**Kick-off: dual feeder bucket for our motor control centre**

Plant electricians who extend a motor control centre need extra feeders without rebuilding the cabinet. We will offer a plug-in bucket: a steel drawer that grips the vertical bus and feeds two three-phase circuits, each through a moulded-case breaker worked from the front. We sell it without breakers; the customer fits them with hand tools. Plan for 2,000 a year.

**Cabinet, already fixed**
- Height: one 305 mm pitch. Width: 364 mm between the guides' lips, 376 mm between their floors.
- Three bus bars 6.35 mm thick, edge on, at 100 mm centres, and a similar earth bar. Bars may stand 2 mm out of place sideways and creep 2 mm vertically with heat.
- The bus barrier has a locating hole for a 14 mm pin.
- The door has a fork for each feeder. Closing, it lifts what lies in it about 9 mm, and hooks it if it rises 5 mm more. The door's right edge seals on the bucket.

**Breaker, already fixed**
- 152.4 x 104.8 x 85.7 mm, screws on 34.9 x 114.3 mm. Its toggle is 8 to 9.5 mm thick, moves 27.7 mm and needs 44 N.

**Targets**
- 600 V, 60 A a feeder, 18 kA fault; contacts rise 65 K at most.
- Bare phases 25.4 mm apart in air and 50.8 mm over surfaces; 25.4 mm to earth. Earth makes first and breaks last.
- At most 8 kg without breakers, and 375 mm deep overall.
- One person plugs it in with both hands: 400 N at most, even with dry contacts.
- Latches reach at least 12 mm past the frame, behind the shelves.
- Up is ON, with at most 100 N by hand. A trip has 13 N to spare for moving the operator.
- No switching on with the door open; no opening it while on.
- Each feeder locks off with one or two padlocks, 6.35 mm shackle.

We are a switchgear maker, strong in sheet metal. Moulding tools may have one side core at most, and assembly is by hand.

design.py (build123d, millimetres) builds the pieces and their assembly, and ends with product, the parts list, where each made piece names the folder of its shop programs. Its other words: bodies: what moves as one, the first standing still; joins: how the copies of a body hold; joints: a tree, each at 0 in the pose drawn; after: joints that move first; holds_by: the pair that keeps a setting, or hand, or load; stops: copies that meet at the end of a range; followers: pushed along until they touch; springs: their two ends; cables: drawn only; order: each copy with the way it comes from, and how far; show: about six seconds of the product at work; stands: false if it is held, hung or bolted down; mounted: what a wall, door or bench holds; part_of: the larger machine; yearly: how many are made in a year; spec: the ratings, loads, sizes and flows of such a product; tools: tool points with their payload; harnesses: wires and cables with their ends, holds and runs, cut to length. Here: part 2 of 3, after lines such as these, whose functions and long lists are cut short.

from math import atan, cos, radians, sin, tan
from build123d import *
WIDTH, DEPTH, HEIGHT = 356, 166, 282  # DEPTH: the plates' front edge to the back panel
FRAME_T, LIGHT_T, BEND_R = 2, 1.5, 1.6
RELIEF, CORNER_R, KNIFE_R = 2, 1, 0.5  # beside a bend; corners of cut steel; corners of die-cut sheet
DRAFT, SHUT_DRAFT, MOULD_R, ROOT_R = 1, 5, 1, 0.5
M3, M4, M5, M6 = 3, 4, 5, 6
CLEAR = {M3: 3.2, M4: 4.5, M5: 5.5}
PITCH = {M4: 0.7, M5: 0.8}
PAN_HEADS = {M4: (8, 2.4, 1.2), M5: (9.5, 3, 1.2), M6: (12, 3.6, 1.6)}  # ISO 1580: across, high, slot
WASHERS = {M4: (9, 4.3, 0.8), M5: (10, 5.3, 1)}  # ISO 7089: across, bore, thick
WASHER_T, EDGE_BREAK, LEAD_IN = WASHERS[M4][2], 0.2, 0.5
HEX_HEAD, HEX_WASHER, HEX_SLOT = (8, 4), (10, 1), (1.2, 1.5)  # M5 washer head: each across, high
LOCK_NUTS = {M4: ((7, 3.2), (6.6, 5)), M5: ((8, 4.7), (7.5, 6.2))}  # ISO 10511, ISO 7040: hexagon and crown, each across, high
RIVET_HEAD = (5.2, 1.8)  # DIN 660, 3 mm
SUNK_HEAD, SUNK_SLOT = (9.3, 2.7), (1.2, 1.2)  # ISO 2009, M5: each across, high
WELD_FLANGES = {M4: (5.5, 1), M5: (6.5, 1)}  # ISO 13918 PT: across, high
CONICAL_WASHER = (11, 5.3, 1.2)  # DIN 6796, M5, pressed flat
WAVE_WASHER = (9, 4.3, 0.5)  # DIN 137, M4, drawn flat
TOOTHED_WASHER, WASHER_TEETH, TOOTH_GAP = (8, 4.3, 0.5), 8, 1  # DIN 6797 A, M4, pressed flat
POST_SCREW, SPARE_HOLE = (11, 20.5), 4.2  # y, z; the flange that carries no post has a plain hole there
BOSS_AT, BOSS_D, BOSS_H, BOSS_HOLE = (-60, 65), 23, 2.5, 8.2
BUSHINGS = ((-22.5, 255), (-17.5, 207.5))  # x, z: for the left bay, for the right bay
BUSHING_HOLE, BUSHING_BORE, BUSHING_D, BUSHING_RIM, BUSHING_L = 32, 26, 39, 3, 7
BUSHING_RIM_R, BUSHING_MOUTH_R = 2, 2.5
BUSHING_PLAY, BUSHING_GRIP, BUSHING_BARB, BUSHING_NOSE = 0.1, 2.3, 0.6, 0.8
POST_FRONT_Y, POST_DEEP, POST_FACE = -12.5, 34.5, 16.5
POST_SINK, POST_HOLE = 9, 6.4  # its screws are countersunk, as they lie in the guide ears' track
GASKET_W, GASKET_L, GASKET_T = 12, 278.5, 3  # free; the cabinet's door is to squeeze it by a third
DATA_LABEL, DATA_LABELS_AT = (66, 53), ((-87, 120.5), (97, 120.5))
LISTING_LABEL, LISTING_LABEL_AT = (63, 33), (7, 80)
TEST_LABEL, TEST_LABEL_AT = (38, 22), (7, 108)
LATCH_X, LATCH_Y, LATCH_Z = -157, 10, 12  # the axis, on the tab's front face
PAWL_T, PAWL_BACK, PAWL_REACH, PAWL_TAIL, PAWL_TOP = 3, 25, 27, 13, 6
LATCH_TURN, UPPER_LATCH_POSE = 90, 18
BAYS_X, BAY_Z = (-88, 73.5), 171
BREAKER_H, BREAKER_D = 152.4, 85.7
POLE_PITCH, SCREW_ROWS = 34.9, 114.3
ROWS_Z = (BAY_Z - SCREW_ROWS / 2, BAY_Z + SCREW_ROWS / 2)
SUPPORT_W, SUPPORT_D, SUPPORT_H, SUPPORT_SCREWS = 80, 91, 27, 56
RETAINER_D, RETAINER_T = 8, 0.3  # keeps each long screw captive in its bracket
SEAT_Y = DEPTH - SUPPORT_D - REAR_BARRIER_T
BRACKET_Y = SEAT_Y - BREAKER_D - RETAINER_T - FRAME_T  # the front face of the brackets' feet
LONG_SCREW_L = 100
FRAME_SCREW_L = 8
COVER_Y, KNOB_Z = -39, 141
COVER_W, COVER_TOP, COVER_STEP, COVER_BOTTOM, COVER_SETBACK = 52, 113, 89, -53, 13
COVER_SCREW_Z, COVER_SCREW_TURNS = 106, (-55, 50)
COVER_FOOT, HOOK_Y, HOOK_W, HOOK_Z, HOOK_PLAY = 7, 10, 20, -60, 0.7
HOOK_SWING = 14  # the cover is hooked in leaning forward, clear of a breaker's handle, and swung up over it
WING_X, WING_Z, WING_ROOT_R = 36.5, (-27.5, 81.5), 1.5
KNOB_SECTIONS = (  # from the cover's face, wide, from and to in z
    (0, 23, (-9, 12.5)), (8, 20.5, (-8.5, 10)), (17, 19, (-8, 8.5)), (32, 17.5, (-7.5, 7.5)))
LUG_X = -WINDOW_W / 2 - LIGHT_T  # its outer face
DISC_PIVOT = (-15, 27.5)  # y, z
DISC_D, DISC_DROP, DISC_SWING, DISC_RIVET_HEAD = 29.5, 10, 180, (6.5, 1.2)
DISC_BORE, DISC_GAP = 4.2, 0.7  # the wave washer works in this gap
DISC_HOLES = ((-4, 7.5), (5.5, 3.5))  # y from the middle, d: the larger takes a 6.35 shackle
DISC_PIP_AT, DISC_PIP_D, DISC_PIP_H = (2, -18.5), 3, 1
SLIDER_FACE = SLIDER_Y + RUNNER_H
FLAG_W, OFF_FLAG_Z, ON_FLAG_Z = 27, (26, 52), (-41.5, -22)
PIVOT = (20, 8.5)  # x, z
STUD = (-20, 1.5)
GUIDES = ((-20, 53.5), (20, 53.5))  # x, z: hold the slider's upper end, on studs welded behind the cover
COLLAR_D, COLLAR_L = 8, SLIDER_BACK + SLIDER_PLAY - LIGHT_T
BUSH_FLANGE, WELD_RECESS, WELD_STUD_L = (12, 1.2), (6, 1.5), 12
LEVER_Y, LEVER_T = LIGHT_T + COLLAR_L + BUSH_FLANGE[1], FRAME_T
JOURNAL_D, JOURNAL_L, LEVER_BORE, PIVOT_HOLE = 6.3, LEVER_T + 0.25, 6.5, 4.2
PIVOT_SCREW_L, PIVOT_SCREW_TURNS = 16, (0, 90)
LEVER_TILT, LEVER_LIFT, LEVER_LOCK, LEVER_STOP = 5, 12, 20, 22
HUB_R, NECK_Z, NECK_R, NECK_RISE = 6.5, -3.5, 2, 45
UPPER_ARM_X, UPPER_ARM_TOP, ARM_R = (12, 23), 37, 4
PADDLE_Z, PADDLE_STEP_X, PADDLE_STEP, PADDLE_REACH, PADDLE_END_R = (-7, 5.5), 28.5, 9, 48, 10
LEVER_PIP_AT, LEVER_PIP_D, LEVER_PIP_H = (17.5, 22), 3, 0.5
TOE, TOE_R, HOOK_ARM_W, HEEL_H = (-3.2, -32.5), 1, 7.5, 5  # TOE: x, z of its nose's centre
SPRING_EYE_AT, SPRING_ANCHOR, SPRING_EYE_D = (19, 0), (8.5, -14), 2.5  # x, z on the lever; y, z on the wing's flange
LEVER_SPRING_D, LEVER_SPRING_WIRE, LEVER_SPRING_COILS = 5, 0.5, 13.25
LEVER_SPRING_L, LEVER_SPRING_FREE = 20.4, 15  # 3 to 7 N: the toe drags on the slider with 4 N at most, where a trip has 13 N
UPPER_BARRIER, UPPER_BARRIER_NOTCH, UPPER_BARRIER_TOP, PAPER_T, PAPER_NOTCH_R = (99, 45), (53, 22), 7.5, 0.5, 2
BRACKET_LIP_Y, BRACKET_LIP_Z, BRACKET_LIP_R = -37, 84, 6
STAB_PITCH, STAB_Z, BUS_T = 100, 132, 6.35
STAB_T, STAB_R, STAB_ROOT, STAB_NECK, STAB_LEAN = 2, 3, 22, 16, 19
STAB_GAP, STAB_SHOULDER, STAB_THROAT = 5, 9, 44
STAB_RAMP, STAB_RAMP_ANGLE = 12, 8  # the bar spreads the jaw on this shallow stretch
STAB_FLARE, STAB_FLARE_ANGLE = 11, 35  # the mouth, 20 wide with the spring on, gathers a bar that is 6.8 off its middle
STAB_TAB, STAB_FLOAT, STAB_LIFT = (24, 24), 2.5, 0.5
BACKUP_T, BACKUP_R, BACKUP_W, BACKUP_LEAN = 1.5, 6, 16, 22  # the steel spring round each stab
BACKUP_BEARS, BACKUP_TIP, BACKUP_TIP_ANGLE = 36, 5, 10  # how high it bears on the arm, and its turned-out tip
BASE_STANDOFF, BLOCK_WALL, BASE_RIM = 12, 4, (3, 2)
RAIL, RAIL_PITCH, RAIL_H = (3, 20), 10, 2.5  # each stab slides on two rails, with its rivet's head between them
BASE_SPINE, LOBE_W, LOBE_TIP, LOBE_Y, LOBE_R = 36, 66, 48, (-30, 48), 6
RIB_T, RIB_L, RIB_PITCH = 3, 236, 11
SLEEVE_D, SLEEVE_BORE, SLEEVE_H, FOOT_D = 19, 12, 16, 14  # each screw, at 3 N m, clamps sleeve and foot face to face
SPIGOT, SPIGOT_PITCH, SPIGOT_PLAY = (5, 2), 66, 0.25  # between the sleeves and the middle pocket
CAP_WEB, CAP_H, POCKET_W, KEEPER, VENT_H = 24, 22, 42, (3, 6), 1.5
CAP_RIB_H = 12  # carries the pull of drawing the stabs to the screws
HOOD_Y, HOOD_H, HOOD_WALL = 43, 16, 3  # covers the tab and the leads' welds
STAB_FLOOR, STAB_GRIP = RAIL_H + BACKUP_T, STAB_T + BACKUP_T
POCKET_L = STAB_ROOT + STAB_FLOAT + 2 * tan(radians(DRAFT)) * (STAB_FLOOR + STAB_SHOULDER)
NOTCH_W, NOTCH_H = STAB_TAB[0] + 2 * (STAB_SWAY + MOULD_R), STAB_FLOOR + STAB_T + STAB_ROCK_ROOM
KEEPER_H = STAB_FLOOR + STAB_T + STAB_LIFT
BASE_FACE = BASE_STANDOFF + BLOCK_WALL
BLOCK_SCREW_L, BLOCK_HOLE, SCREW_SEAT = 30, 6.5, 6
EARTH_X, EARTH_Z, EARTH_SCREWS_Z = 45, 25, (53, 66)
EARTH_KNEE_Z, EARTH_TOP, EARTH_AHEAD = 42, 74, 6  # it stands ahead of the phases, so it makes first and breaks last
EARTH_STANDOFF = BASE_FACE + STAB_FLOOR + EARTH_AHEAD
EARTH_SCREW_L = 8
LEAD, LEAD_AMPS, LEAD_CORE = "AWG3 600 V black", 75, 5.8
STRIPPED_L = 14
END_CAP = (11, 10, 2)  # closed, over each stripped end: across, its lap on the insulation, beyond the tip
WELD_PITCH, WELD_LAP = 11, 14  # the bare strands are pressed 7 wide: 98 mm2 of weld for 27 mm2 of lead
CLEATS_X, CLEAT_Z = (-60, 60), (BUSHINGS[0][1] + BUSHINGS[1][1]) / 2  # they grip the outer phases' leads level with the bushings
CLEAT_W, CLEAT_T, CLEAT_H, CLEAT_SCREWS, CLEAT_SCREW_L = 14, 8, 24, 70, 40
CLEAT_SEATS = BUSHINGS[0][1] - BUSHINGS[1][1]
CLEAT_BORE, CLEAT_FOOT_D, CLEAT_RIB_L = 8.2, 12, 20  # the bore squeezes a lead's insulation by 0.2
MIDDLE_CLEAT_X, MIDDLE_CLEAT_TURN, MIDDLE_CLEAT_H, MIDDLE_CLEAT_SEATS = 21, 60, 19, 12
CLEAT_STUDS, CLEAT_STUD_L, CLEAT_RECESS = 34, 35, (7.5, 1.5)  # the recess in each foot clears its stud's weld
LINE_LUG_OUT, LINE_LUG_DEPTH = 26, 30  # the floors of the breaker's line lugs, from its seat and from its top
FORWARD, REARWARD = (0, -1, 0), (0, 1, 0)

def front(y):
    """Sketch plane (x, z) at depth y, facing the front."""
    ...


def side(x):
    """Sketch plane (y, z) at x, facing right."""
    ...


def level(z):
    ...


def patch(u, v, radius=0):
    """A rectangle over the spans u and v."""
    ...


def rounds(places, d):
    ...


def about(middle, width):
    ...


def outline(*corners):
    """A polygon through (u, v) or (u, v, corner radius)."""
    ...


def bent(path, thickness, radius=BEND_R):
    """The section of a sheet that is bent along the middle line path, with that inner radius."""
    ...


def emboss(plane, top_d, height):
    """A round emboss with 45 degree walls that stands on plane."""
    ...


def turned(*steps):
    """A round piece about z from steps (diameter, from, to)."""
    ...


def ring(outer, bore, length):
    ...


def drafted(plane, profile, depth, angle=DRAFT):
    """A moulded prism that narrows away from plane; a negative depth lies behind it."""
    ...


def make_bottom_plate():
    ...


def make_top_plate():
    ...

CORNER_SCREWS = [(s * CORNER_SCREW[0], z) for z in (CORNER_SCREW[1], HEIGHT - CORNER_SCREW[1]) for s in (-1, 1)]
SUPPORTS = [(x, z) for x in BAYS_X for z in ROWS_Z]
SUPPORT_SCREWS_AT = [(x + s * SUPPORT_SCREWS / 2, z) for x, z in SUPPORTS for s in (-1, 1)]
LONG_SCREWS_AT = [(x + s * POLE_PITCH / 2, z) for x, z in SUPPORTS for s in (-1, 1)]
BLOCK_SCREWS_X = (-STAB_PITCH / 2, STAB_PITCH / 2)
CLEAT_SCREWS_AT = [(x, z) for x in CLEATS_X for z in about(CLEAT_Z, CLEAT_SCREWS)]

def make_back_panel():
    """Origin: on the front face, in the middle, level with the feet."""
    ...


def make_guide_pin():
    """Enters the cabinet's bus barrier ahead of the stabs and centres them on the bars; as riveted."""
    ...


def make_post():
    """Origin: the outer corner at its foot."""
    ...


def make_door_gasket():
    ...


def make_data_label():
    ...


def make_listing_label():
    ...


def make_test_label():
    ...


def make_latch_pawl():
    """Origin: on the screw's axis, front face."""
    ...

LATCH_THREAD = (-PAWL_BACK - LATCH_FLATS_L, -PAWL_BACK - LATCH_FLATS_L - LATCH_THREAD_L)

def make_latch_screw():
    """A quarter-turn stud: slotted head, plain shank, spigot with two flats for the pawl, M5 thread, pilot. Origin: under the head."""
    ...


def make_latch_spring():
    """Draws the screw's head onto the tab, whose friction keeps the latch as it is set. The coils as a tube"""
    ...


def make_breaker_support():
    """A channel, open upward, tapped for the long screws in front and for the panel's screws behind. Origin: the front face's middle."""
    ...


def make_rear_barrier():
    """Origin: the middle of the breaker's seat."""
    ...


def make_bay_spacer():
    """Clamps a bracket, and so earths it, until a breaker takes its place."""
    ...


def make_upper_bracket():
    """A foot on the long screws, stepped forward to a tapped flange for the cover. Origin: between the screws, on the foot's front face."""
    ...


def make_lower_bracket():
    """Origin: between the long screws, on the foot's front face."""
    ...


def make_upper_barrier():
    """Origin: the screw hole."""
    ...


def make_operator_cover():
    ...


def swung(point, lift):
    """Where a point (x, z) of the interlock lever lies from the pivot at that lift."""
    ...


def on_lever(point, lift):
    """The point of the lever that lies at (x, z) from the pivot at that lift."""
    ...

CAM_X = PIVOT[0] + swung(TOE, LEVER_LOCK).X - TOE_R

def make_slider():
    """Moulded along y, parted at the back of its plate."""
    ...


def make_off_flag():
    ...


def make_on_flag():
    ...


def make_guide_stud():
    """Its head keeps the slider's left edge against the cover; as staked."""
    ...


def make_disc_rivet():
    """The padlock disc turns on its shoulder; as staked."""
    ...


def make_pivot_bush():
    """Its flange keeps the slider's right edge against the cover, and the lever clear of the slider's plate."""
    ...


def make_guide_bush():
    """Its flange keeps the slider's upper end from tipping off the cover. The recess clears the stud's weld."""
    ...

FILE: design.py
def make_interlock_lever():
    """A T on its side: one arm up, hook arm down, paddle for the door's catch to the right. Origin: the pivot, front face."""
    mid = LEVER_T / 2
    inner, outer = UPPER_ARM_X
    root = PADDLE_STEP_X - LEVER_T - BEND_R
    tip = PADDLE_REACH - PADDLE_END_R
    rise = radians(NECK_RISE)
    nape = Vector(-sin(rise), cos(rise)) * HUB_R
    # The hook arm lies flat on the cam when locked, its sole is square to the catch at rest, and its heel meets the wing's flange.
    flank, sole, heel = CAM_X - PIVOT[0], swung(TOE, 0).Y - TOE_R, WING_X - LIGHT_T - PIVOT[0]
    lock, stop, lean = radians(LEVER_LOCK), radians(LEVER_STOP), radians(LEVER_LOCK - LEVER_TILT)
    toe_z, heel_z, back = (sole + flank * sin(lock)) / cos(lock), (sole + heel * sin(stop)) / cos(stop), flank + HOOK_ARM_W
    hook_arm = [on_lever((0, -HUB_R), LEVER_LOCK), (*on_lever((flank, -HUB_R), LEVER_LOCK), NECK_R), (*on_lever((flank, toe_z), LEVER_LOCK), TOE_R),
                (*on_lever((heel, heel_z), LEVER_STOP), CORNER_R), (*on_lever((heel, heel_z + HEEL_H / 2), LEVER_STOP), CORNER_R),
                (*on_lever((back, heel_z + HEEL_H), LEVER_LOCK), CORNER_R), (back / cos(lean) + NECK_Z * tan(lean), NECK_Z, CORNER_R)]
    with BuildPart() as lever:
        with BuildSketch(front(LEVER_T)):
            add(outline(*hook_arm, (outer, NECK_Z, CORNER_R),
                        (outer, PADDLE_Z[0], CORNER_R), (root, PADDLE_Z[0]), (root, PADDLE_Z[1]), (outer, PADDLE_Z[1], CORNER_R),
                        (outer, UPPER_ARM_TOP, ARM_R), (inner, UPPER_ARM_TOP, ARM_R),
                        (inner, nape.Y + (inner - nape.X) * tan(rise), NECK_R), (nape.X, nape.Y)))
            Circle(HUB_R)
            Circle(LEVER_BORE / 2, mode=Mode.SUBTRACT)
            with Locations(SPRING_EYE_AT):
                Circle(SPRING_EYE_D / 2, mode=Mode.SUBTRACT)
        extrude(amount=LEVER_T)
        extrude(level(PADDLE_Z[0]) * bent([(root, mid), (PADDLE_STEP_X, mid), (PADDLE_STEP_X, mid - PADDLE_STEP), (tip, mid - PADDLE_STEP)], LEVER_T),
                PADDLE_Z[1] - PADDLE_Z[0])
        with BuildSketch(front(LEVER_T - PADDLE_STEP)):
            with Locations((tip, sum(PADDLE_Z) / 2)):
                Circle(PADDLE_END_R)
            add(patch((tip, PADDLE_REACH + 1), PADDLE_Z), mode=Mode.INTERSECT)
        extrude(amount=LEVER_T)
        for y, mode in ((0, Mode.ADD), (LEVER_T, Mode.SUBTRACT)):  # half-sheared pip
            with BuildSketch(front(y)):
                with Locations(LEVER_PIP_AT):
                    Circle(LEVER_PIP_D / 2)
            extrude(amount=LEVER_PIP_H, mode=mode)
    return lever.part


def make_lever_spring():
    """Pulls the lever down by a loop at each end, the two at right angles. The coils as a tube"""
    radius, wire = LEVER_SPRING_D / 2, LEVER_SPRING_WIRE
    bore, loop = LEVER_SPRING_D - 2 * wire, LEVER_SPRING_D - 2.5 * wire
    with BuildPart() as spring:
        add(level(loop) * ring(LEVER_SPRING_D, bore, LEVER_SPRING_L - 2 * loop))
        with Locations(Plane.XZ * Pos(0, radius), Plane.YZ * Pos(0, LEVER_SPRING_L - radius)):
            Torus(radius - wire / 2, wire / 2)
    return spring.part


def make_padlock_disc():
    """Narrows the lug's eye to one shackle; swung up, it leaves room for three. Origin: the rivet, on the face toward the lug."""
    with BuildPart() as disc:
        with BuildSketch(side(0)):
            with Locations((0, -DISC_DROP)):
                Circle(DISC_D / 2)
            Circle(DISC_BORE / 2, mode=Mode.SUBTRACT)
            for y, d in DISC_HOLES:
                with Locations((y, -DISC_DROP)):
                    Circle(d / 2, mode=Mode.SUBTRACT)
        extrude(amount=-LIGHT_T)
        add(emboss(Plane((-LIGHT_T, *DISC_PIP_AT), z_dir=(-1, 0, 0)), DISC_PIP_D, DISC_PIP_H))
        add(emboss(Plane((0, *DISC_PIP_AT), z_dir=(-1, 0, 0)), DISC_PIP_D, DISC_PIP_H), mode=Mode.SUBTRACT)
    return disc.part


# ---------------------------------------------------------------- stab block: z toward the bus, y up
STABS_X = (STAB_PITCH, 0, -STAB_PITCH)  # phases A, B, C: left to right from the front
SLEEVES = [(x, 0) for x in BLOCK_SCREWS_X]
SPIGOTS = [(x, 0) for x in about(0, SPIGOT_PITCH)]
_LEAN, _RAMP, _FLARE = radians(STAB_LEAN), radians(STAB_RAMP_ANGLE), radians(STAB_FLARE_ANGLE)
THROAT_X = STAB_GAP / 2 + STAB_T + STAB_R - (STAB_R + STAB_T / 2) * cos((_RAMP - _LEAN) / 2) / cos((_RAMP + _LEAN) / 2)


def arm_x(z):
    """The middle of a stab's arm at that height."""
    return THROAT_X + (STAB_THROAT - z) * tan(_LEAN)


def jaw():
    """A U whose arms lean in on the bus bar, each with a ramp and a flared tip. Origin: under the middle of its floor."""
    # Drawn as formed, 5 open: its spring closes it to 4.4, and the bar opens it to 6.35
    mid, root = STAB_T / 2, STAB_ROOT / 2
    throat, lead_in = Vector(THROAT_X, STAB_THROAT), STAB_RAMP + STAB_FLARE
    knee = throat + Vector(sin(_RAMP), cos(_RAMP)) * STAB_RAMP
    arm = [(arm_x(mid), mid), throat, knee, knee + Vector(sin(_FLARE), cos(_FLARE)) * STAB_FLARE]
    shoulder, neck, beyond = [(z - mid) / cos(_LEAN) for z in (STAB_SHOULDER, STAB_THROAT - STAB_R, STAB_THROAT + lead_in)]
    with BuildPart() as stab:
        extrude(Plane.XZ * bent([(0, mid), *arm], STAB_T, STAB_R), root, both=True)
        with BuildSketch(Plane((arm_x(mid), 0, mid), x_dir=REARWARD, z_dir=(cos(_LEAN), 0, sin(_LEAN)))):  # the arm tapers toward the throat
            add(outline((root, shoulder), (root, beyond), (STAB_NECK / 2, beyond), (STAB_NECK / 2, neck)))
            mirror(about=Plane.YZ)
        extrude(amount=lead_in, both=True, mode=Mode.SUBTRACT)
        mirror(about=Plane.YZ)
        extrude(rounds([(0, 0)], CLEAR[M3]), STAB_T, mode=Mode.SUBTRACT)
    return stab.part


def make_stab():
    """The jaw with a tab for two leads."""
    root, end, half = STAB_ROOT / 2, STAB_ROOT / 2 + STAB_TAB[1], STAB_TAB[0] / 2
    with BuildPart() as stab:
        add(jaw())
        extrude(outline((-half, root), (half, root), (half, end, CORNER_R), (-half, end, CORNER_R)), STAB_T)
    return stab.part


def make_earth_stab():
    """The jaw with a cranked foot, which is bolted to a bare pad on the back panel."""
    mid, knee = STAB_T / 2, EARTH_KNEE_Z - EARTH_Z
    foot = [(STAB_ROOT / 2, mid), (knee, mid), (knee, mid - EARTH_STANDOFF), (EARTH_TOP - EARTH_Z, mid - EARTH_STANDOFF)]
    with BuildPart() as stab:
        add(jaw())
        extrude(side(0) * bent(foot, STAB_T, STAB_R), STAB_TAB[0] / 2, both=True)
        fillet(stab.edges().filter_by(Axis.Z).group_by(Axis.Y)[-1], CORNER_R)
        extrude(level(-EARTH_STANDOFF) * rounds([(0, z - EARTH_Z) for z in EARTH_SCREWS_Z], CLEAR[M5]), STAB_T, mode=Mode.SUBTRACT)
    return stab.part


def make_stab_spring():
    """Lies round the stab and presses its arms on the bar, also when the copper is hot. Origin: as the stab's."""
    mid, lean, tip = BACKUP_T / 2, radians(BACKUP_LEAN), radians(BACKUP_TIP_ANGLE)
    centre = Vector(arm_x(BACKUP_BEARS), BACKUP_BEARS) + Vector(cos(_LEAN), sin(_LEAN)) * (STAB_T / 2 + BACKUP_T + BACKUP_R)
    knee = centre - Vector(cos((lean - tip) / 2), sin((lean - tip) / 2)) * ((BACKUP_R + mid) / cos((lean + tip) / 2))
    leg = [(knee.X + (knee.Y + mid) * tan(lean), -mid), knee, knee + Vector(sin(tip), cos(tip)) * BACKUP_TIP]
    with BuildPart() as spring:
        extrude(Plane.XZ * bent([(0, -mid), *leg], BACKUP_T, BACKUP_R), BACKUP_W / 2, both=True)
        mirror(about=Plane.YZ)
        extrude(rounds([(0, 0)], CLEAR[M3]), -BACKUP_T, mode=Mode.SUBTRACT)
    return spring.part


def base_bores():
    """The screw holes through the base's feet, from the level of its rim."""
    return drafted(level(BASE_FACE + BASE_RIM[1]), rounds(SLEEVES, BLOCK_HOLE), -BASE_FACE - BASE_RIM[1])


def make_stab_base():
    """A tray with a lobe under each stab, on two feet and ribs. Origin: on the back panel."""
    corners = []
    for s, end in zip((-1, 1), LOBE_Y):
        for x in sorted(STABS_X, reverse=s > 0):
            corners += [(x + s * LOBE_W / 2, s * BASE_SPINE / 2), (x + s * LOBE_TIP / 2, end),
                        (x - s * LOBE_TIP / 2, end), (x - s * LOBE_W / 2, s * BASE_SPINE / 2)]
    plan = outline(*[(*corner, LOBE_R) for corner in corners])
    with BuildSketch() as tray:
        add(plan)
        offset(amount=-BASE_RIM[0])
    ribs = [*[patch(about(0, RIB_L), about(y, RIB_T), MOULD_R) for y in (-RIB_PITCH, 0, RIB_PITCH)],
            *[patch(about(x, RIB_T), about(0, 2 * RIB_PITCH)) for x in STABS_X]]
    rim, face, underside = level(BASE_FACE + BASE_RIM[1]), level(BASE_FACE), level(BASE_STANDOFF)
    with BuildPart() as base:
        add(drafted(rim, plan, -BLOCK_WALL - BASE_RIM[1]))
        for rib in ribs:  # they carry the bars' push into the panel
            add(drafted(underside, rib, -BASE_STANDOFF))
        add(drafted(underside, rounds(SLEEVES, FOOT_D), -BASE_STANDOFF))
        fillet(base.faces().filter_by(Axis.Z).group_by(Axis.Z)[1].edges(), MOULD_R)
        add(drafted(rim, tray.sketch, -BASE_RIM[1], SHUT_DRAFT), mode=Mode.SUBTRACT)
        for x in STABS_X:
            for rail in about(x, RAIL_PITCH):
                add(drafted(face, patch(about(rail, RAIL[0]), about(0, RAIL[1]), MOULD_R), RAIL_H, SHUT_DRAFT))
        fillet(base.faces().filter_by(Axis.Z).group_by(Axis.Z)[2].edges(), ROOT_R)
        add(drafted(face, rounds(SPIGOTS, SPIGOT[0]), SPIGOT[1], SHUT_DRAFT))  # spigots that locate the cap
        add(base_bores(), mode=Mode.SUBTRACT)
    return base.part


def cap_rooms():
    """What is hollow toward the base: each pocket with a notch and a hood for the stab's tab above and a vent below, and the seats on the spigots."""
    with BuildPart() as rooms:
        for x in STABS_X:
            add(drafted(level(0), patch(about(x, POCKET_W), about(0, POCKET_L), MOULD_R), CAP_H))
            for s, height in ((1, NOTCH_H), (-1, VENT_H)):
                add(drafted(level(0), patch(about(x, NOTCH_W), (0, s * (POCKET_L / 2 + 2 * BLOCK_WALL)), MOULD_R), height, SHUT_DRAFT))
            add(drafted(level(0), patch(about(x, NOTCH_W + 2 * ROOT_R), (POCKET_L / 2 + BLOCK_WALL, HOOD_Y + BLOCK_WALL), MOULD_R), HOOD_H, SHUT_DRAFT))
            # a keeper rib over the stab's floor holds it in when the bucket is drawn
            add(drafted(level(CAP_H), patch(about(x, KEEPER[0]), about(-POCKET_L / 2, 2 * KEEPER[1]), ROOT_R), KEEPER_H - CAP_H), mode=Mode.SUBTRACT)
        add(drafted(level(0), rounds(SPIGOTS, SPIGOT[0] + 2 * SPIGOT_PLAY), SPIGOT[1] + SPIGOT_PLAY, SHUT_DRAFT))
        add(drafted(level(0), rounds(SLEEVES, BLOCK_HOLE - 2 * SPIGOT_PLAY), SCREW_SEAT))
    return rooms.part


def make_stab_cap():
    """Three hooded pockets on a ribbed web, and two sleeves that shroud the screws. Origin: on the base's face."""
    with BuildPart() as hood:
        add(drafted(level(0), patch(about(0, NOTCH_W + 2 * (ROOT_R + HOOD_WALL)), (0, HOOD_Y)), HOOD_H + HOOD_WALL, SHUT_DRAFT))
        fillet(hood.faces().sort_by(Axis.Z)[-1].edges().filter_by(Axis.Y), HOOD_WALL)
    with BuildPart() as rib:
        add(drafted(level(0), patch(about(0, 2 * STAB_PITCH), about(0, BLOCK_WALL)), CAP_RIB_H))
        fillet(rib.faces().sort_by(Axis.Z)[-1].edges().filter_by(Axis.X), MOULD_R)
    with BuildPart() as cap:
        add(drafted(level(0), patch(about(0, 2 * STAB_PITCH), about(0, CAP_WEB)), BLOCK_WALL))
        for x in STABS_X:
            add(drafted(level(0), patch(about(x, POCKET_W + 2 * BLOCK_WALL), about(0, POCKET_L + 2 * BLOCK_WALL), BLOCK_WALL), CAP_H))
        add(drafted(level(0), rounds(SLEEVES, SLEEVE_D), SLEEVE_H))
        _, webs, sleeves, pockets = cap.faces().filter_by(Axis.Z).group_by(Axis.Z)
        fillet(webs.edges().filter_by(Axis.X, reverse=True) + sleeves.edges() + pockets.edges(), MOULD_R)
        with Locations([(x, 0) for x in STABS_X]):
            add(hood.part)
        add(rib.part)
        add(drafted(level(SLEEVE_H), rounds(SLEEVES, SLEEVE_BORE), SCREW_SEAT - SLEEVE_H), mode=Mode.SUBTRACT)
        add(cap_rooms(), mode=Mode.SUBTRACT)
    return cap.part


# ---------------------------------------------------------------- lead cleats: y up, origin between the leads, where the halves meet
def cleat_rounds(pitch, d):
    return rounds([(0, y) for y in about(0, pitch)], d)


def cleat_rooms(seats, screws, depth):
    """Two bell-mouthed seats for the leads, and two screw holes down to that depth, each at its pitch."""
    half, bore = CLEAT_W / 2, CLEAT_BORE / 2
    mouth = ((half + 2 * MOULD_R, 0), (half + MOULD_R, bore + MOULD_R), (half - MOULD_R, bore))
    with BuildPart() as seat:
        revolve(outline(*mouth, *[(-x, r) for x, r in reversed(mouth)]), Axis.X)
    with BuildPart() as rooms:
        with GridLocations(0, seats, 1, 2):
            add(seat.part)
        add(drafted(level(0), cleat_rounds(screws, CLEAR[M5] + 2 * depth * tan(radians(DRAFT))), -depth))
    return rooms.part


def cleat_bar(screws):
    with BuildPart() as bar:
        add(drafted(level(0), patch(about(0, CLEAT_W), about(0, screws + CLEAT_W), BLOCK_WALL), -CLEAT_T))
    return bar.part


def cleat_base(seats, screws, height):
    """A grooved bar on two ribbed feet."""
    with BuildPart() as base:
        add(cleat_bar(screws))
        add(drafted(level(-CLEAT_T), cleat_rounds(screws, CLEAT_FOOT_D), CLEAT_T - height))
        for s in (-1, 1):
            rib = patch(about(0, BLOCK_WALL), (s * screws / 2, s * (screws / 2 - CLEAT_RIB_L)), MOULD_R)
            add(drafted(level(-CLEAT_T), rib, CLEAT_T - height))
        add(cleat_rooms(seats, screws, height), mode=Mode.SUBTRACT)
    return base.part


def cleat_cap(seats, screws):
    with BuildPart() as cap:
        add(cleat_bar(screws))
        fillet(cap.faces().sort_by(Axis.Z)[0].edges(), MOULD_R)
        add(cleat_rooms(seats, screws, CLEAT_T), mode=Mode.SUBTRACT)
    return cap.part


def make_cleat_base():
    """It bridges a support's screw."""
    return cleat_base(CLEAT_SEATS, CLEAT_SCREWS, CLEAT_H)


def make_cleat_cap():
    return cleat_cap(CLEAT_SEATS, CLEAT_SCREWS)


def make_middle_cleat_base():
    with BuildPart() as base:
        add(cleat_base(MIDDLE_CLEAT_SEATS, CLEAT_STUDS, MIDDLE_CLEAT_H))
        add(drafted(level(-MIDDLE_CLEAT_H), cleat_rounds(CLEAT_STUDS, CLEAT_RECESS[0]), CLEAT_RECESS[1], SHUT_DRAFT), mode=Mode.SUBTRACT)
    return base.part


def make_middle_cleat_cap():
    return cleat_cap(MIDDLE_CLEAT_SEATS, CLEAT_STUDS)


# ---------------------------------------------------------------- bought parts
def pan_screw(d, length):
    across, high, slot = PAN_HEADS[d]
    with BuildPart() as screw:
        add(turned((d, -length, 0), (across, 0, high)))
        fillet(screw.faces().sort_by(Axis.Z)[-1].edges(), high / 2)
        chamfer(screw.faces().sort_by(Axis.Z)[0].edges(), d / 10)
        with Locations((0, 0, high)):
            Box(slot, across, high, mode=Mode.SUBTRACT)
    return screw.part


def make_frame_screw():
    """Slotted hexagon washer head, M5."""
    with BuildPart() as screw:
        add(turned((M5, -FRAME_SCREW_L, 0), (HEX_WASHER[0], 0, HEX_WASHER[1])))
        chamfer(screw.faces().sort_by(Axis.Z)[0].edges(), LEAD_IN)
        with BuildSketch():
            RegularPolygon(HEX_HEAD[0] / 2, 6, major_radius=False)
        extrude(amount=HEX_HEAD[1])
        with Locations((0, 0, HEX_HEAD[1])):
            Box(HEX_SLOT[0], HEX_WASHER[0], 2 * HEX_SLOT[1], mode=Mode.SUBTRACT)
    return screw.part


def make_post_screw():
    """Slotted countersunk head, M5. Origin: the top of the head."""
    (across, high), shank = SUNK_HEAD, M5 / 2
    with BuildPart() as screw:
        revolve(Plane.XZ * outline((0, 0), (0, -FRAME_SCREW_L), (shank, -FRAME_SCREW_L), (shank, -high),
                                   (across / 2, across / 2 - shank - high), (across / 2, 0)), Axis.Z)
        chamfer(screw.faces().sort_by(Axis.Z)[0].edges(), LEAD_IN)
        Box(SUNK_SLOT[0], across, 2 * SUNK_SLOT[1], mode=Mode.SUBTRACT)
    return screw.part


def flanged_stud(d, length):
    """A weld stud. Origin: its welded face."""
    across, high = WELD_FLANGES[d]
    with BuildPart() as stud:
        add(turned((across, 0, high), (d, high, length)))
        chamfer(stud.faces().sort_by(Axis.Z)[-1].edges(), LEAD_IN)
    return stud.part


def nylon_nut(d):
    hexagon, crown = LOCK_NUTS[d]
    with BuildPart() as nut:
        with BuildSketch():
            RegularPolygon(hexagon[0] / 2, 6, major_radius=False)
        extrude(amount=hexagon[1])
        add(turned((crown[0], hexagon[1], crown[1])))
        Hole(d / 2)
    return nut.part


def make_stab_rivet():
    """Round head, as set."""
    (across, high), grip = RIVET_HEAD, STAB_GRIP
    with BuildPart() as rivet:
        add(turned((across, -grip - high, -grip), (M3, -grip, 0), (across, 0, high)))
        ends = rivet.faces().sort_by(Axis.Z)
        fillet(ends[0].edges() + ends[-1].edges(), high - EDGE_BREAK / 2)
    return rivet.part


def make_toothed_washer():
    across, bore, thick = TOOTHED_WASHER
    with BuildPart() as washer:
        with BuildSketch():
            Circle(across / 2)
            Circle(bore / 2, mode=Mode.SUBTRACT)
            with PolarLocations(across / 2, WASHER_TEETH):
                Rectangle(2 * TOOTH_GAP, TOOTH_GAP, mode=Mode.SUBTRACT)
        extrude(amount=thick)
    return washer.part


def make_wire_bushing():
    """Snap-in nylon bushing. Origin: under its rim."""
    bore, body, rim, barb = BUSHING_BORE / 2, BUSHING_HOLE / 2 - BUSHING_PLAY, BUSHING_D / 2, -BUSHING_GRIP
    with BuildPart() as bushing:
        with BuildSketch(Plane.XZ):
            add(outline((bore, -BUSHING_L, BUSHING_NOSE), (body - BUSHING_NOSE, -BUSHING_L), (body + BUSHING_BARB, barb), (body, barb),
                        (body, 0), (rim, 0), (rim, BUSHING_RIM, BUSHING_RIM_R), (bore, BUSHING_RIM, BUSHING_MOUTH_R)))
        revolve(axis=Axis.Z)
    return bushing.part


# ---------------------------------------------------------------- places
TO_FRONT, TO_REAR, TO_LEFT, TO_RIGHT = Rot(90, 0, 0), Rot(-90, 0, 0), Rot(0, -90, 0), Rot(0, 90, 0)  # where a piece's z points
TOP = Location((0, 0, HEIGHT), (0, 180, 0))
LATCHES = [Pos(LATCH_X, LATCH_Y, LATCH_Z), TOP * Pos(LATCH_X, LATCH_Y, LATCH_Z) * Rot(0, UPPER_LATCH_POSE, 0)]
OPERATORS = [Pos(x, COVER_Y, KNOB_Z) for x in BAYS_X]
PANEL_BACK = DEPTH + FRAME_T
BLOCK = Plane((0, PANEL_BACK, STAB_Z), x_dir=(-1, 0, 0), z_dir=REARWARD).location
STABS = [BLOCK * Pos(x, -STAB_FLOAT / 2, BASE_FACE + STAB_FLOOR) for x in STABS_X]
EARTH = BLOCK * Pos(-EARTH_X, EARTH_Z - STAB_Z, EARTH_STANDOFF)
CLEATS = [BLOCK * Pos(-x, CLEAT_Z - STAB_Z, CLEAT_H) for x in CLEATS_X]
CLEAT_FACE = PANEL_BACK + CLEAT_H + CLEAT_T
MIDDLE_CLEAT = BLOCK * Pos(-MIDDLE_CLEAT_X, CLEAT_Z - STAB_Z, MIDDLE_CLEAT_H) * Rot(0, 0, MIDDLE_CLEAT_TURN)
CLEAT_STUD_AXES = [MIDDLE_CLEAT * Pos(0, y, 0) for y in about(0, CLEAT_STUDS)]
GUIDE_SEATS = [place * Pos(x, LIGHT_T, z) * TO_REAR for place in OPERATORS for x, z in GUIDES]
POST_X = WIDTH / 2 + FRAME_T
POST_SCREW_X = POST_X + SUNK_HEAD[1] - (POST_SINK - M5) / 2


def at(place, *point):
    return list((place * Pos(*point)).position)


def on_pivot(y):
    return Pos(PIVOT[0], y, PIVOT[1])


LEVER = on_pivot(LEVER_Y) * Rot(0, LEVER_TILT, 0)
SPRING_EYES = (Vector(WING_X - LIGHT_T / 2, *SPRING_ANCHOR), Vector(at(LEVER, SPRING_EYE_AT[0], LEVER_T / 2, SPRING_EYE_AT[1])))
SPRING_WAY = SPRING_EYES[1] - SPRING_EYES[0]
LEVER_SPRING = Plane(SPRING_EYES[0] + SPRING_WAY / 2, Vector(REARWARD).cross(SPRING_WAY), SPRING_WAY).offset(-LEVER_SPRING_L / 2).location


if __name__ == "__main__":
    frame_screw, long_screw = make_frame_screw(), pan_screw(M4, LONG_SCREW_L)
    latch_screw, pivot_screw = make_latch_screw(), pan_screw(M4, PIVOT_SCREW_L)
    block_screw, earth_screw = pan_screw(M5, BLOCK_SCREW_L), pan_screw(M5, EARTH_SCREW_L)
    lock_nut, large_nut, washer, wave_washer = nylon_nut(M4), nylon_nut(M5), ring(*WASHERS[M4]), ring(*WAVE_WASHER)
    retainer, rivet, bushing = ring(RETAINER_D, M4, RETAINER_T), make_disc_rivet(), make_wire_bushing()
    data_label, pawl, latch_spring = make_data_label(), make_latch_pawl(), make_latch_spring()
    support, rear_barrier, upper_barrier = make_breaker_support(), make_rear_barrier(), make_upper_barrier()
    upper_bracket, lower_bracket, bay_spacer = make_upper_bracket(), make_lower_bracket(), make_bay_spacer()
    cover, slider, off_flag, on_flag = make_operator_cover(), make_slider(), make_off_flag(), make_on_flag()
    stud, bush, lever, lever_spring = make_guide_stud(), make_pivot_bush(), make_interlock_lever(), make_lever_spring()
    disc, stab, large_washer = make_padlock_disc(), make_stab(), ring(*WASHERS[M5])
    stab_spring, stab_rivet, toothed_washer = make_stab_spring(), make_stab_rivet(), make_toothed_washer()
    post_screw, weld_stud, guide_bush, conical_washer = make_post_screw(), flanged_stud(M4, WELD_STUD_L), make_guide_bush(), ring(*CONICAL_WASHER)
    outer_base, outer_cap, cleat_screw, cleat_stud = make_cleat_base(), make_cleat_cap(), pan_screw(M5, CLEAT_SCREW_L), flanged_stud(M5, CLEAT_STUD_L)

    assembly = Compound(children=[
        Pos(0, DEPTH, 0) * make_back_panel(),  # Back panel-1
        Pos(BOSS_AT[0], PANEL_BACK - BOSS_H, BOSS_AT[1]) * TO_REAR * make_guide_pin(),  # Guide pin-1
        Pos(0, 0, 0) * make_bottom_plate(),  # Bottom plate-1
        TOP * make_top_plate(),  # Top plate-1
        Pos(POST_X, POST_FRONT_Y, 0) * make_post(),  # Post-1
        Pos(POST_X - POST_FACE + GASKET_W / 2, POST_FRONT_Y, GASKET_L / 2) * TO_FRONT * make_door_gasket(),  # Door gasket-1
        *[Pos(x, PANEL_BACK, z) * TO_REAR * frame_screw for x, z in CORNER_SCREWS],  # Corner screw
        *[Pos(POST_SCREW_X, POST_SCREW[0], z) * TO_RIGHT * post_screw for z in (POST_SCREW[1], HEIGHT - POST_SCREW[1])],  # Post screw
        *[Pos(x, y, FRAME_T) * data_label for x, y in DATA_LABELS_AT],  # Data label
        Pos(*LISTING_LABEL_AT, FRAME_T) * make_listing_label(),  # Listing label-1
        Pos(*TEST_LABEL_AT, FRAME_T) * make_test_label(),  # Test label-1
        *[Pos(x, DEPTH, z) * TO_FRONT * bushing for x, z in BUSHINGS],  # Wire bushing
        *[place * TO_FRONT * latch_screw for place in LATCHES],  # Latch screw
        *[place * Pos(0, FRAME_T, 0) * TO_REAR * latch_spring for place in LATCHES],  # Latch spring
        *[place * Pos(0, PAWL_BACK, 0) * pawl for place in LATCHES],  # Latch pawl
        *[place * Pos(0, PAWL_BACK + PAWL_T, 0) * TO_REAR * large_washer for place in LATCHES],  # Latch washer
        *[place * Pos(0, PAWL_BACK + PAWL_T + WASHERS[M5][2], 0) * TO_REAR * large_nut for place in LATCHES],  # Latch nut
        *[Pos(x, DEPTH - SUPPORT_D, z) * support for x, z in SUPPORTS],  # Breaker support
        *[Pos(x, PANEL_BACK, z) * TO_REAR * frame_screw for x, z in SUPPORT_SCREWS_AT],  # Support screw
        *[Pos(x, DEPTH - SUPPORT_D, BAY_Z) * TO_FRONT * rear_barrier for x in BAYS_X],  # Rear barrier
        *[Pos(x, BRACKET_Y - TOOTHED_WASHER[2], z) * TO_FRONT * long_screw for x, z in LONG_SCREWS_AT],  # Long screw
        *[Pos(x, BRACKET_Y, z) * TO_FRONT * toothed_washer for x, z in LONG_SCREWS_AT],  # Bracket washer
        *[Pos(x, BRACKET_Y + FRAME_T, z) * TO_REAR * retainer for x, z in LONG_SCREWS_AT],  # Screw retainer
        *[Pos(x, BRACKET_Y + FRAME_T + RETAINER_T, z) * TO_REAR * bay_spacer for x, z in LONG_SCREWS_AT[::2]],  # Bay spacer
        *[Pos(x, BRACKET_Y, ROWS_Z[0]) * lower_bracket for x in BAYS_X],  # Lower bracket
        *[Pos(x, BRACKET_Y, ROWS_Z[1]) * upper_bracket for x in BAYS_X],  # Upper bracket
        *[place * Pos(0, COVER_SETBACK + LIGHT_T + PAPER_T, COVER_SCREW_Z) * TO_FRONT * upper_barrier for place in OPERATORS],  # Upper barrier
        *[place * cover for place in OPERATORS],  # Operator cover
        *[place * Pos(0, COVER_SETBACK, COVER_SCREW_Z) * TO_FRONT * Rot(0, 0, turn) * frame_screw for place, turn in zip(OPERATORS, COVER_SCREW_TURNS)],  # Cover screw
        *[place * slider for place in OPERATORS],  # Slider

        *[place * Pos(0, SLIDER_FACE, sum(OFF_FLAG_Z) / 2) * TO_FRONT * off_flag for place in OPERATORS],  # Off flag
        *[place * Pos(0, SLIDER_FACE, sum(ON_FLAG_Z) / 2) * TO_FRONT * on_flag for place in OPERATORS],  # On flag
        *[place * Pos(STUD[0], LIGHT_T, STUD[1]) * TO_REAR * stud for place in OPERATORS],  # Guide stud
        *[place * weld_stud for place in GUIDE_SEATS],  # Weld stud
        *[place * guide_bush for place in GUIDE_SEATS],  # Guide bush
        *[place * Pos(0, 0, COLLAR_L + BUSH_FLANGE[1]) * lock_nut for place in GUIDE_SEATS],  # Guide nut
        *[place * on_pivot(0) * TO_FRONT * Rot(0, 0, turn) * pivot_screw for place, turn in zip(OPERATORS, PIVOT_SCREW_TURNS)],  # Pivot screw
        *[place * on_pivot(LIGHT_T) * TO_REAR * bush for place in OPERATORS],  # Pivot bush
        *[place * LEVER * lever for place in OPERATORS],  # Interlock lever
        *[place * on_pivot(LEVER_Y + JOURNAL_L) * TO_REAR * washer for place in OPERATORS],  # Pivot washer
        *[place * on_pivot(LEVER_Y + JOURNAL_L + WASHER_T) * TO_REAR * lock_nut for place in OPERATORS],  # Pivot nut
        *[place * LEVER_SPRING * lever_spring for place in OPERATORS],  # Lever spring
        *[place * Pos(LUG_X - DISC_GAP, *DISC_PIVOT) * disc for place in OPERATORS],  # Padlock disc
        *[place * Pos(LUG_X - DISC_GAP, *DISC_PIVOT) * TO_RIGHT * wave_washer for place in OPERATORS],  # Wave washer
        *[place * Pos(LUG_X, *DISC_PIVOT) * TO_LEFT * rivet for place in OPERATORS],  # Disc rivet
        BLOCK * make_stab_base(),  # Stab base-1
        *[place * stab for place in STABS],  # Stab
        *[place * stab_spring for place in (*STABS, EARTH)],  # Stab spring
        *[place * Pos(0, 0, STAB_T) * stab_rivet for place in (*STABS, EARTH)],  # Stab rivet
        BLOCK * Pos(0, 0, BASE_FACE) * make_stab_cap(),  # Stab cap-1
        *[BLOCK * Pos(x, 0, BASE_FACE + SCREW_SEAT) * large_washer for x in BLOCK_SCREWS_X],  # Block washer
        *[BLOCK * Pos(x, 0, BASE_FACE + SCREW_SEAT + WASHERS[M5][2]) * block_screw for x in BLOCK_SCREWS_X],  # Block screw
        EARTH * make_earth_stab(),  # Earth stab-1
        *[Pos(EARTH_X, PANEL_BACK + STAB_T, z) * TO_REAR * conical_washer for z in EARTH_SCREWS_Z],  # Earth washer
        *[Pos(EARTH_X, PANEL_BACK + STAB_T + CONICAL_WASHER[2], z) * TO_REAR * earth_screw for z in EARTH_SCREWS_Z],  # Earth screw
        *[place * outer_base for place in CLEATS],  # Cleat base
        *[place * Rot(0, 180, 0) * outer_cap for place in CLEATS],  # Cleat cap
        *[Pos(x, CLEAT_FACE, z) * TO_REAR * large_washer for x, z in CLEAT_SCREWS_AT],  # Cleat washer
        *[Pos(x, CLEAT_FACE + WASHERS[M5][2], z) * TO_REAR * cleat_screw for x, z in CLEAT_SCREWS_AT],  # Cleat screw
        *[place * Pos(0, 0, -MIDDLE_CLEAT_H) * cleat_stud for place in CLEAT_STUD_AXES],  # Cleat stud
        MIDDLE_CLEAT * make_middle_cleat_base(),  # Middle cleat base-1
        MIDDLE_CLEAT * Rot(0, 180, 0) * make_middle_cleat_cap(),  # Middle cleat cap-1
        *[place * Pos(0, 0, CLEAT_T) * large_washer for place in CLEAT_STUD_AXES],  # Middle cleat washer
        *[place * Pos(0, 0, CLEAT_T + WASHERS[M5][2]) * large_nut for place in CLEAT_STUD_AXES],  # Cleat nut
    ])


# ---------------------------------------------------------------- product
GREY, ZINC, YELLOW_ZINC = "#8c9ba3 paint", "zinc steel", "#aba58c zinc steel"
SIDES = ((1, "left"), (2, "right"))
ENDS = ((1, "lower", "Bottom plate-1", 0), (2, "upper", "Top plate-1", UPPER_LATCH_POSE))
PHASES = ((1, "A"), (2, "B"), (3, "C"))
JAWS = ("Stab-1", "Stab-2", "Stab-3", "Earth stab-1")
HANDLE_N, KNOB_N, TRIP_TRAVEL = 44, 100, 12.5  # to reset a breaker; on the knob, with the slider's friction; where a trip leaves the knob
PLUG_N, DRAW_N = 100, 50  # the most on a single stab that has run dry: pushed onto a bar that it meets askew, and drawn off
# The four jaws are coated with contact grease, but the handles are sized for dry ones. The push is greatest with the phases askew at the
# top of their ramps and the earth stab already on its bar.
PULL_N = round((len(PHASES) * PLUG_N + DRAW_N) / len(ENDS))  # on each pull handle, either way
LATCH_N = len(JAWS) * DRAW_N  # the whole pull of drawing the bucket, on one latch that was left shut
KNOB_GRIP = (KNOB_SECTIONS[1][0] + KNOB_SECTIONS[2][0]) / 2


def made(name, material, finish, **more):
    return {name: {"folder": name.lower().replace(" ", "_"), "material": material, "finish": finish, **more}}


def bought_screw(kind, d, length, finish=YELLOW_ZINC, head=0):
    return {"bought": f"{kind} M{d}x{length}", "material": "bolt steel 23MnB4", "finish": finish,
            "threads": [{"male": True, "d": d, "pitch": PITCH[d], "from": [0, 0, -head], "to": [0, 0, -length]}]}


def bought_stud(d, length):
    return {"bought": f"weld stud ISO13918 PT M{d}x{length}", "material": "cold-heading steel C10C", "finish": "copper",
            "threads": [{"male": True, "d": d, "pitch": PITCH[d], "from": [0, 0, WELD_FLANGES[d][1]], "to": [0, 0, length]}]}


def copies(name, *numbers):
    return [f"{name}-{n}" for n in numbers]


def put(names, way, travel):
    return {"put": names, "from": way, "travel": travel}


PAN, HEX = "slotted pan head screw ISO1580", "slotted hexagon serrated washer head screw"
FRONT, REAR, ABOVE, BELOW, LEFT, RIGHT = [0, -1, 0], [0, 1, 0], [0, 0, 1], [0, 0, -1], [-1, 0, 0], [1, 0, 0]


def latched_plate(n, end, plate, inward):
    return {"group": f"{end} plate", "steps": [
        {"put": [plate]},
        # A spanner holds the nut between the tabs, and runs it up as the screw comes through.
        *[put(copies(name, n), [0, 0, inward], 40) for name in ("Latch pawl", "Latch spring", "Latch washer", "Latch nut")],
        put(copies("Latch screw", n), FRONT, 70)]}


def sprung_jaw(group, stab, n):
    return {"group": group, "steps": [{"put": [stab]}, put(copies("Stab spring", n), BELOW, 30), put(copies("Stab rivet", n), FRONT, 30)]}


def bracket_steps(bracket, first):
    washers, screws, retainers = [copies(name, first, first + 1) for name in ("Bracket washer", "Long screw", "Screw retainer")]
    group = bracket.lower().replace("-", " ")
    return [{"group": group, "steps": [{"put": [bracket]}, put(washers, FRONT, 30), put(screws, FRONT, 110), put(retainers, REAR, 110),
                                       put(copies("Bay spacer", (first + 1) // 2), REAR, 110)]},
            put([f"@{group}"], FRONT, 120)]


def operator_steps(n, hand):
    def one(name):
        return copies(name, n)

    def two(name):
        return copies(name, 2 * n - 1, 2 * n)

    hook, swing = [BAYS_X[n - 1], COVER_Y + HOOK_Y, BRACKET_LIP_Z + FRAME_T / 2], radians(HOOK_SWING)
    return [
        {"group": f"{hand} slider", "steps": [{"put": one("Slider")}, put(one("Off flag") + one("On flag"), FRONT, 40)]},
        {"group": f"{hand} operator", "steps": [
            {"put": one("Operator cover")}, put(two("Weld stud"), REAR, 30), put(one("Wave washer"), LEFT, 20), put(one("Padlock disc"), LEFT, 20),
            put(one("Disc rivet"), LEFT, 20), put([f"@{hand} slider"], REAR, 50), put(one("Guide stud"), REAR, 30),
            put(two("Guide bush"), REAR, 30), put(two("Guide nut"), REAR, 30),
            put(one("Pivot screw"), FRONT, 20), put(one("Pivot bush"), REAR, 30), put(one("Interlock lever"), REAR, 40),
            put(one("Pivot washer"), REAR, 30), put(one("Pivot nut"), REAR, 30), put(one("Lever spring"), REAR, 30)]},
        put(one("Upper barrier"), FRONT, 30),
        {"put": [f"@{hand} operator"], "turn": {"at": hook, "axis": RIGHT, "angle": HOOK_SWING},
         "path": [[0, -7 * sin(swing), 7 * cos(swing)], [0, -60, 0]]},
        put(one("Cover screw"), FRONT, 30)]


# Supply: 600 V, three-phase, 150 A from the cabinet's bus through the stabs. The bucket has no fuse: the cabinet's main
# device protects stabs and leads, and the fitted breakers protect the feeders.
# The earth stab bonds the frame to the cabinet's earth bar: 48 mm2 of copper alloy, face to face with a pad that is masked from the paint.
# Two leads are resistance welded to each stab's bare tab, one for each bay, 75 A each. All six are cleated to the panel, so that
# neither a fault nor the fitter pulls on a weld. Where they leave their bushing, each bay's three are lashed with six turns of
# glass-filament tape, against the 800 N with which a fault throws each of them outward there
# With the bays empty their stripped ends are free, each in a closed 600 V cap that is shrunk onto the insulation.
WELD_Y = PANEL_BACK + BASE_FACE + STAB_FLOOR + STAB_T + LEAD_CORE / 2
WELD_Z = STAB_Z - STAB_FLOAT / 2 + STAB_ROOT / 2 + STAB_TAB[1] - WELD_LAP
LINE_LUGS = [(BAYS_X[0] + pole * POLE_PITCH, SEAT_Y - LINE_LUG_OUT, BAY_Z + BREAKER_H / 2 - LINE_LUG_DEPTH) for pole in (-1, 0, 1)]
CLEAT_Y, LASHING_Y = PANEL_BACK + CLEAT_H, (162, 132)
REAR_WAYS = {  # the side of the stab's tab, then free lengths, points and the cleat on the way to the lashing
    ("left", "A"): (-1, 140, (-105, 194, 215), (-94, 192, 245), "cleat A", 57, (-31, 184, 255)),
    ("left", "B"): (1, 92, (8, 193, 175), (20, 191, 191), (32, 187, 210), "cleat B", 75, (8, 188, 251), (-12, 185, 253)),
    ("left", "C"): (1, 140, (105, 194, 215), (94, 192, 245), "cleat C", 107, (15, 195, 260), (-12, 188, 261)),
    ("right", "A"): (1, 80, (-87, 194, 197), "cleat A", 62, (-26, 184, 208)),
    ("right", "B"): (-1, 87, (-3, 193, 174), (10, 191, 190), (21, 187, 207), "cleat B", 100,
                     (7, 187, 243), (-10, 191, 247), (-24, 194, 237), (-26, 191, 219), (-19, 178, 208)),
    ("right", "C"): (-1, 80, (87, 194, 197), "cleat C", 102, (30, 196, 207), (10, 196, 206), (-10, 186, 206)),
}
FRONT_WAYS = {  # the free length, and the way from the lashing to the lead's tip
    ("left", "A"): (183, (-40, 102, 258), (-90, 100, 261), (-123, 76, 263), (-123, 50, 250), LINE_LUGS[0]),
    ("left", "B"): (152, (-26, 100, 262), (-42, 70, 269), (-78, 50, 264), LINE_LUGS[1]),
    ("left", "C"): (134, (-14, 85, 254), (-22, 54, 256), (-48, 48, 250), LINE_LUGS[2]),
    ("right", "A"): (177, (0, 78, 222), (30, 50, 230), (52, 46, 241), (102, 42, 245)),
    ("right", "B"): (221, (-12, 90, 209), (14, 36, 216), (75, 26, 217), (132, 38, 219)),
    ("right", "C"): (224, (0, 96, 197), (24, 62, 203), (75, 58, 214), (122, 58, 229), (158, 58, 212)),
}


def line_leads(bay, hand):
    x, z = BUSHINGS[bay - 1]
    ends, wires = {}, []
    holds = {name: {"at": [x, y, z], "along": FRONT} for name, y in zip(("lashing in", "lashing out"), LASHING_Y)}
    for n, phase in enumerate("AC", 1):
        holds[f"cleat {phase}"] = {"by": f"Cleat cap-{n}", "at": [CLEATS_X[n - 1], CLEAT_Y, z], "along": RIGHT, "after": f"Cleat cap-{n}"}
    seat = MIDDLE_CLEAT * Pos(0, about(0, MIDDLE_CLEAT_SEATS)[hand == "left"], 0)
    holds["cleat B"] = {"by": "Middle cleat cap-1", "at": list(seat.position), "along": list(seat.x_axis.direction), "after": "Middle cleat cap-1"}
    runs = [{"via": ["lashing in", LASHING_Y[0] - LASHING_Y[1], "lashing out"], "cover": "tape"}]
    for n, phase in PHASES:
        (tab_side, *behind), (*ahead, tip) = REAR_WAYS[hand, phase], FRONT_WAYS[hand, phase]
        weld = [-STABS_X[n - 1] + tab_side * WELD_PITCH / 2, WELD_Y, WELD_Z]
        ends[f"stab {phase}"] = {"on": f"Stab-{n}", "by": "weld", "at": weld, "out": ABOVE, "after": f"Stab-{n}"}
        ends[f"lug {phase}"] = {"by": "open", "at": tip, "out": list((Vector(ahead[-1]) - Vector(tip)).normalized())}
        cleat = behind.index(f"cleat {phase}")
        looped = (hand, phase) == ("right", "B")  # bent by hand, over and down to its bushing
        runs += [[f"stab {phase}", *behind[:cleat + 1]], {"via": [*behind[cleat:], "lashing in"], "dressed": looped},
                 {"via": ["lashing out", *ahead, f"lug {phase}"], "dressed": True}]
        wires.append([f"L{n}", f"stab {phase}.1", f"lug {phase}.1", LEAD, LEAD_AMPS])
    return {"name": f"Line leads {hand}", "after": "Cleat base-2", "ends": ends, "holds": holds, "runs": runs, "wires": wires}


def end_cap(hand, phase):
    """The closed cap over a lead's last stretch, which is stripped for the breaker's lug. It is cut off to fit the breaker."""
    across, lap, beyond = END_CAP
    bend, end = map(Vector, FRONT_WAYS[hand, phase][-2:])
    onward = (end - bend).normalized()
    return {"d": across, "finish": "#a8322c plastic",
            "through": [["frame", list(end + onward * run), list(onward)] for run in (-STRIPPED_L - lap, beyond)]}


product = {
    "name": "Plug-in dual feeder bucket for a motor control centre",
    "yearly": 2000,
    "part_of": "motor control centre",
    "pieces": {
        **made("Back panel", "steel DC01", GREY),
        **made("Guide pin", "mild steel S235", YELLOW_ZINC, set=True),
        **made("Bottom plate", "mild steel S235", GREY),
        **made("Top plate", "mild steel S235", GREY),
        **made("Post", "steel DC01", GREY),
        **made("Door gasket", "foam", "black rubber"),
        **made("Data label", "polyester film", "#c9cbd2 plastic"),
        **made("Listing label", "polyester film", "#d9d6bc plastic"),
        **made("Test label", "polyester film", "#cdd5d8 plastic"),
        **made("Latch screw", "free-cutting steel 11SMnPb30", ZINC,
               threads=[{"male": True, "d": M5, "pitch": PITCH[M5], "from": [0, 0, LATCH_THREAD[0]], "to": [0, 0, LATCH_THREAD[1]]}]),
        **made("Latch pawl", "structural steel S355", ZINC),
        **made("Latch spring", "spring steel", ZINC),
        **made("Breaker support", "steel DC01", GREY),
        **made("Rear barrier", "vulcanised fibre", "#6b5450 plastic"),
        **made("Bay spacer", "mild steel S235", ZINC),
        **made("Lower bracket", "steel DC01", YELLOW_ZINC),
        **made("Upper bracket", "steel DC01", YELLOW_ZINC),
        **made("Upper barrier", "aramid paper", "#93a398 plastic"),
        **made("Operator cover", "steel DC01", GREY),
        **made("Slider", "bakelite", "black plastic"),
        **made("Off flag", "polyester film", "#129c70 plastic"),
        **made("On flag", "polyester film", "#a8322c plastic"),
        **made("Guide stud", "cold-heading steel C10C", ZINC, set=True),
        **made("Pivot bush", "free-cutting steel 11SMnPb30", ZINC),
        **made("Guide bush", "free-cutting steel 11SMnPb30", ZINC),
        **made("Interlock lever", "mild steel S235", YELLOW_ZINC),
        **made("Lever spring", "spring steel", ZINC),
        **made("Padlock disc", "steel DC01", YELLOW_ZINC),
        **made("Disc rivet", "cold-heading steel C10C", YELLOW_ZINC, set=True),
        **made("Stab base", "BMC", "black plastic"),
        **made("Stab cap", "BMC", "black plastic"),
        **made("Stab", "copper CuCr1Zr", "tin"),
        **made("Stab spring", "stainless spring steel 301", "stainless steel"),
        **made("Earth stab", "copper CuCr1Zr", "tin"),
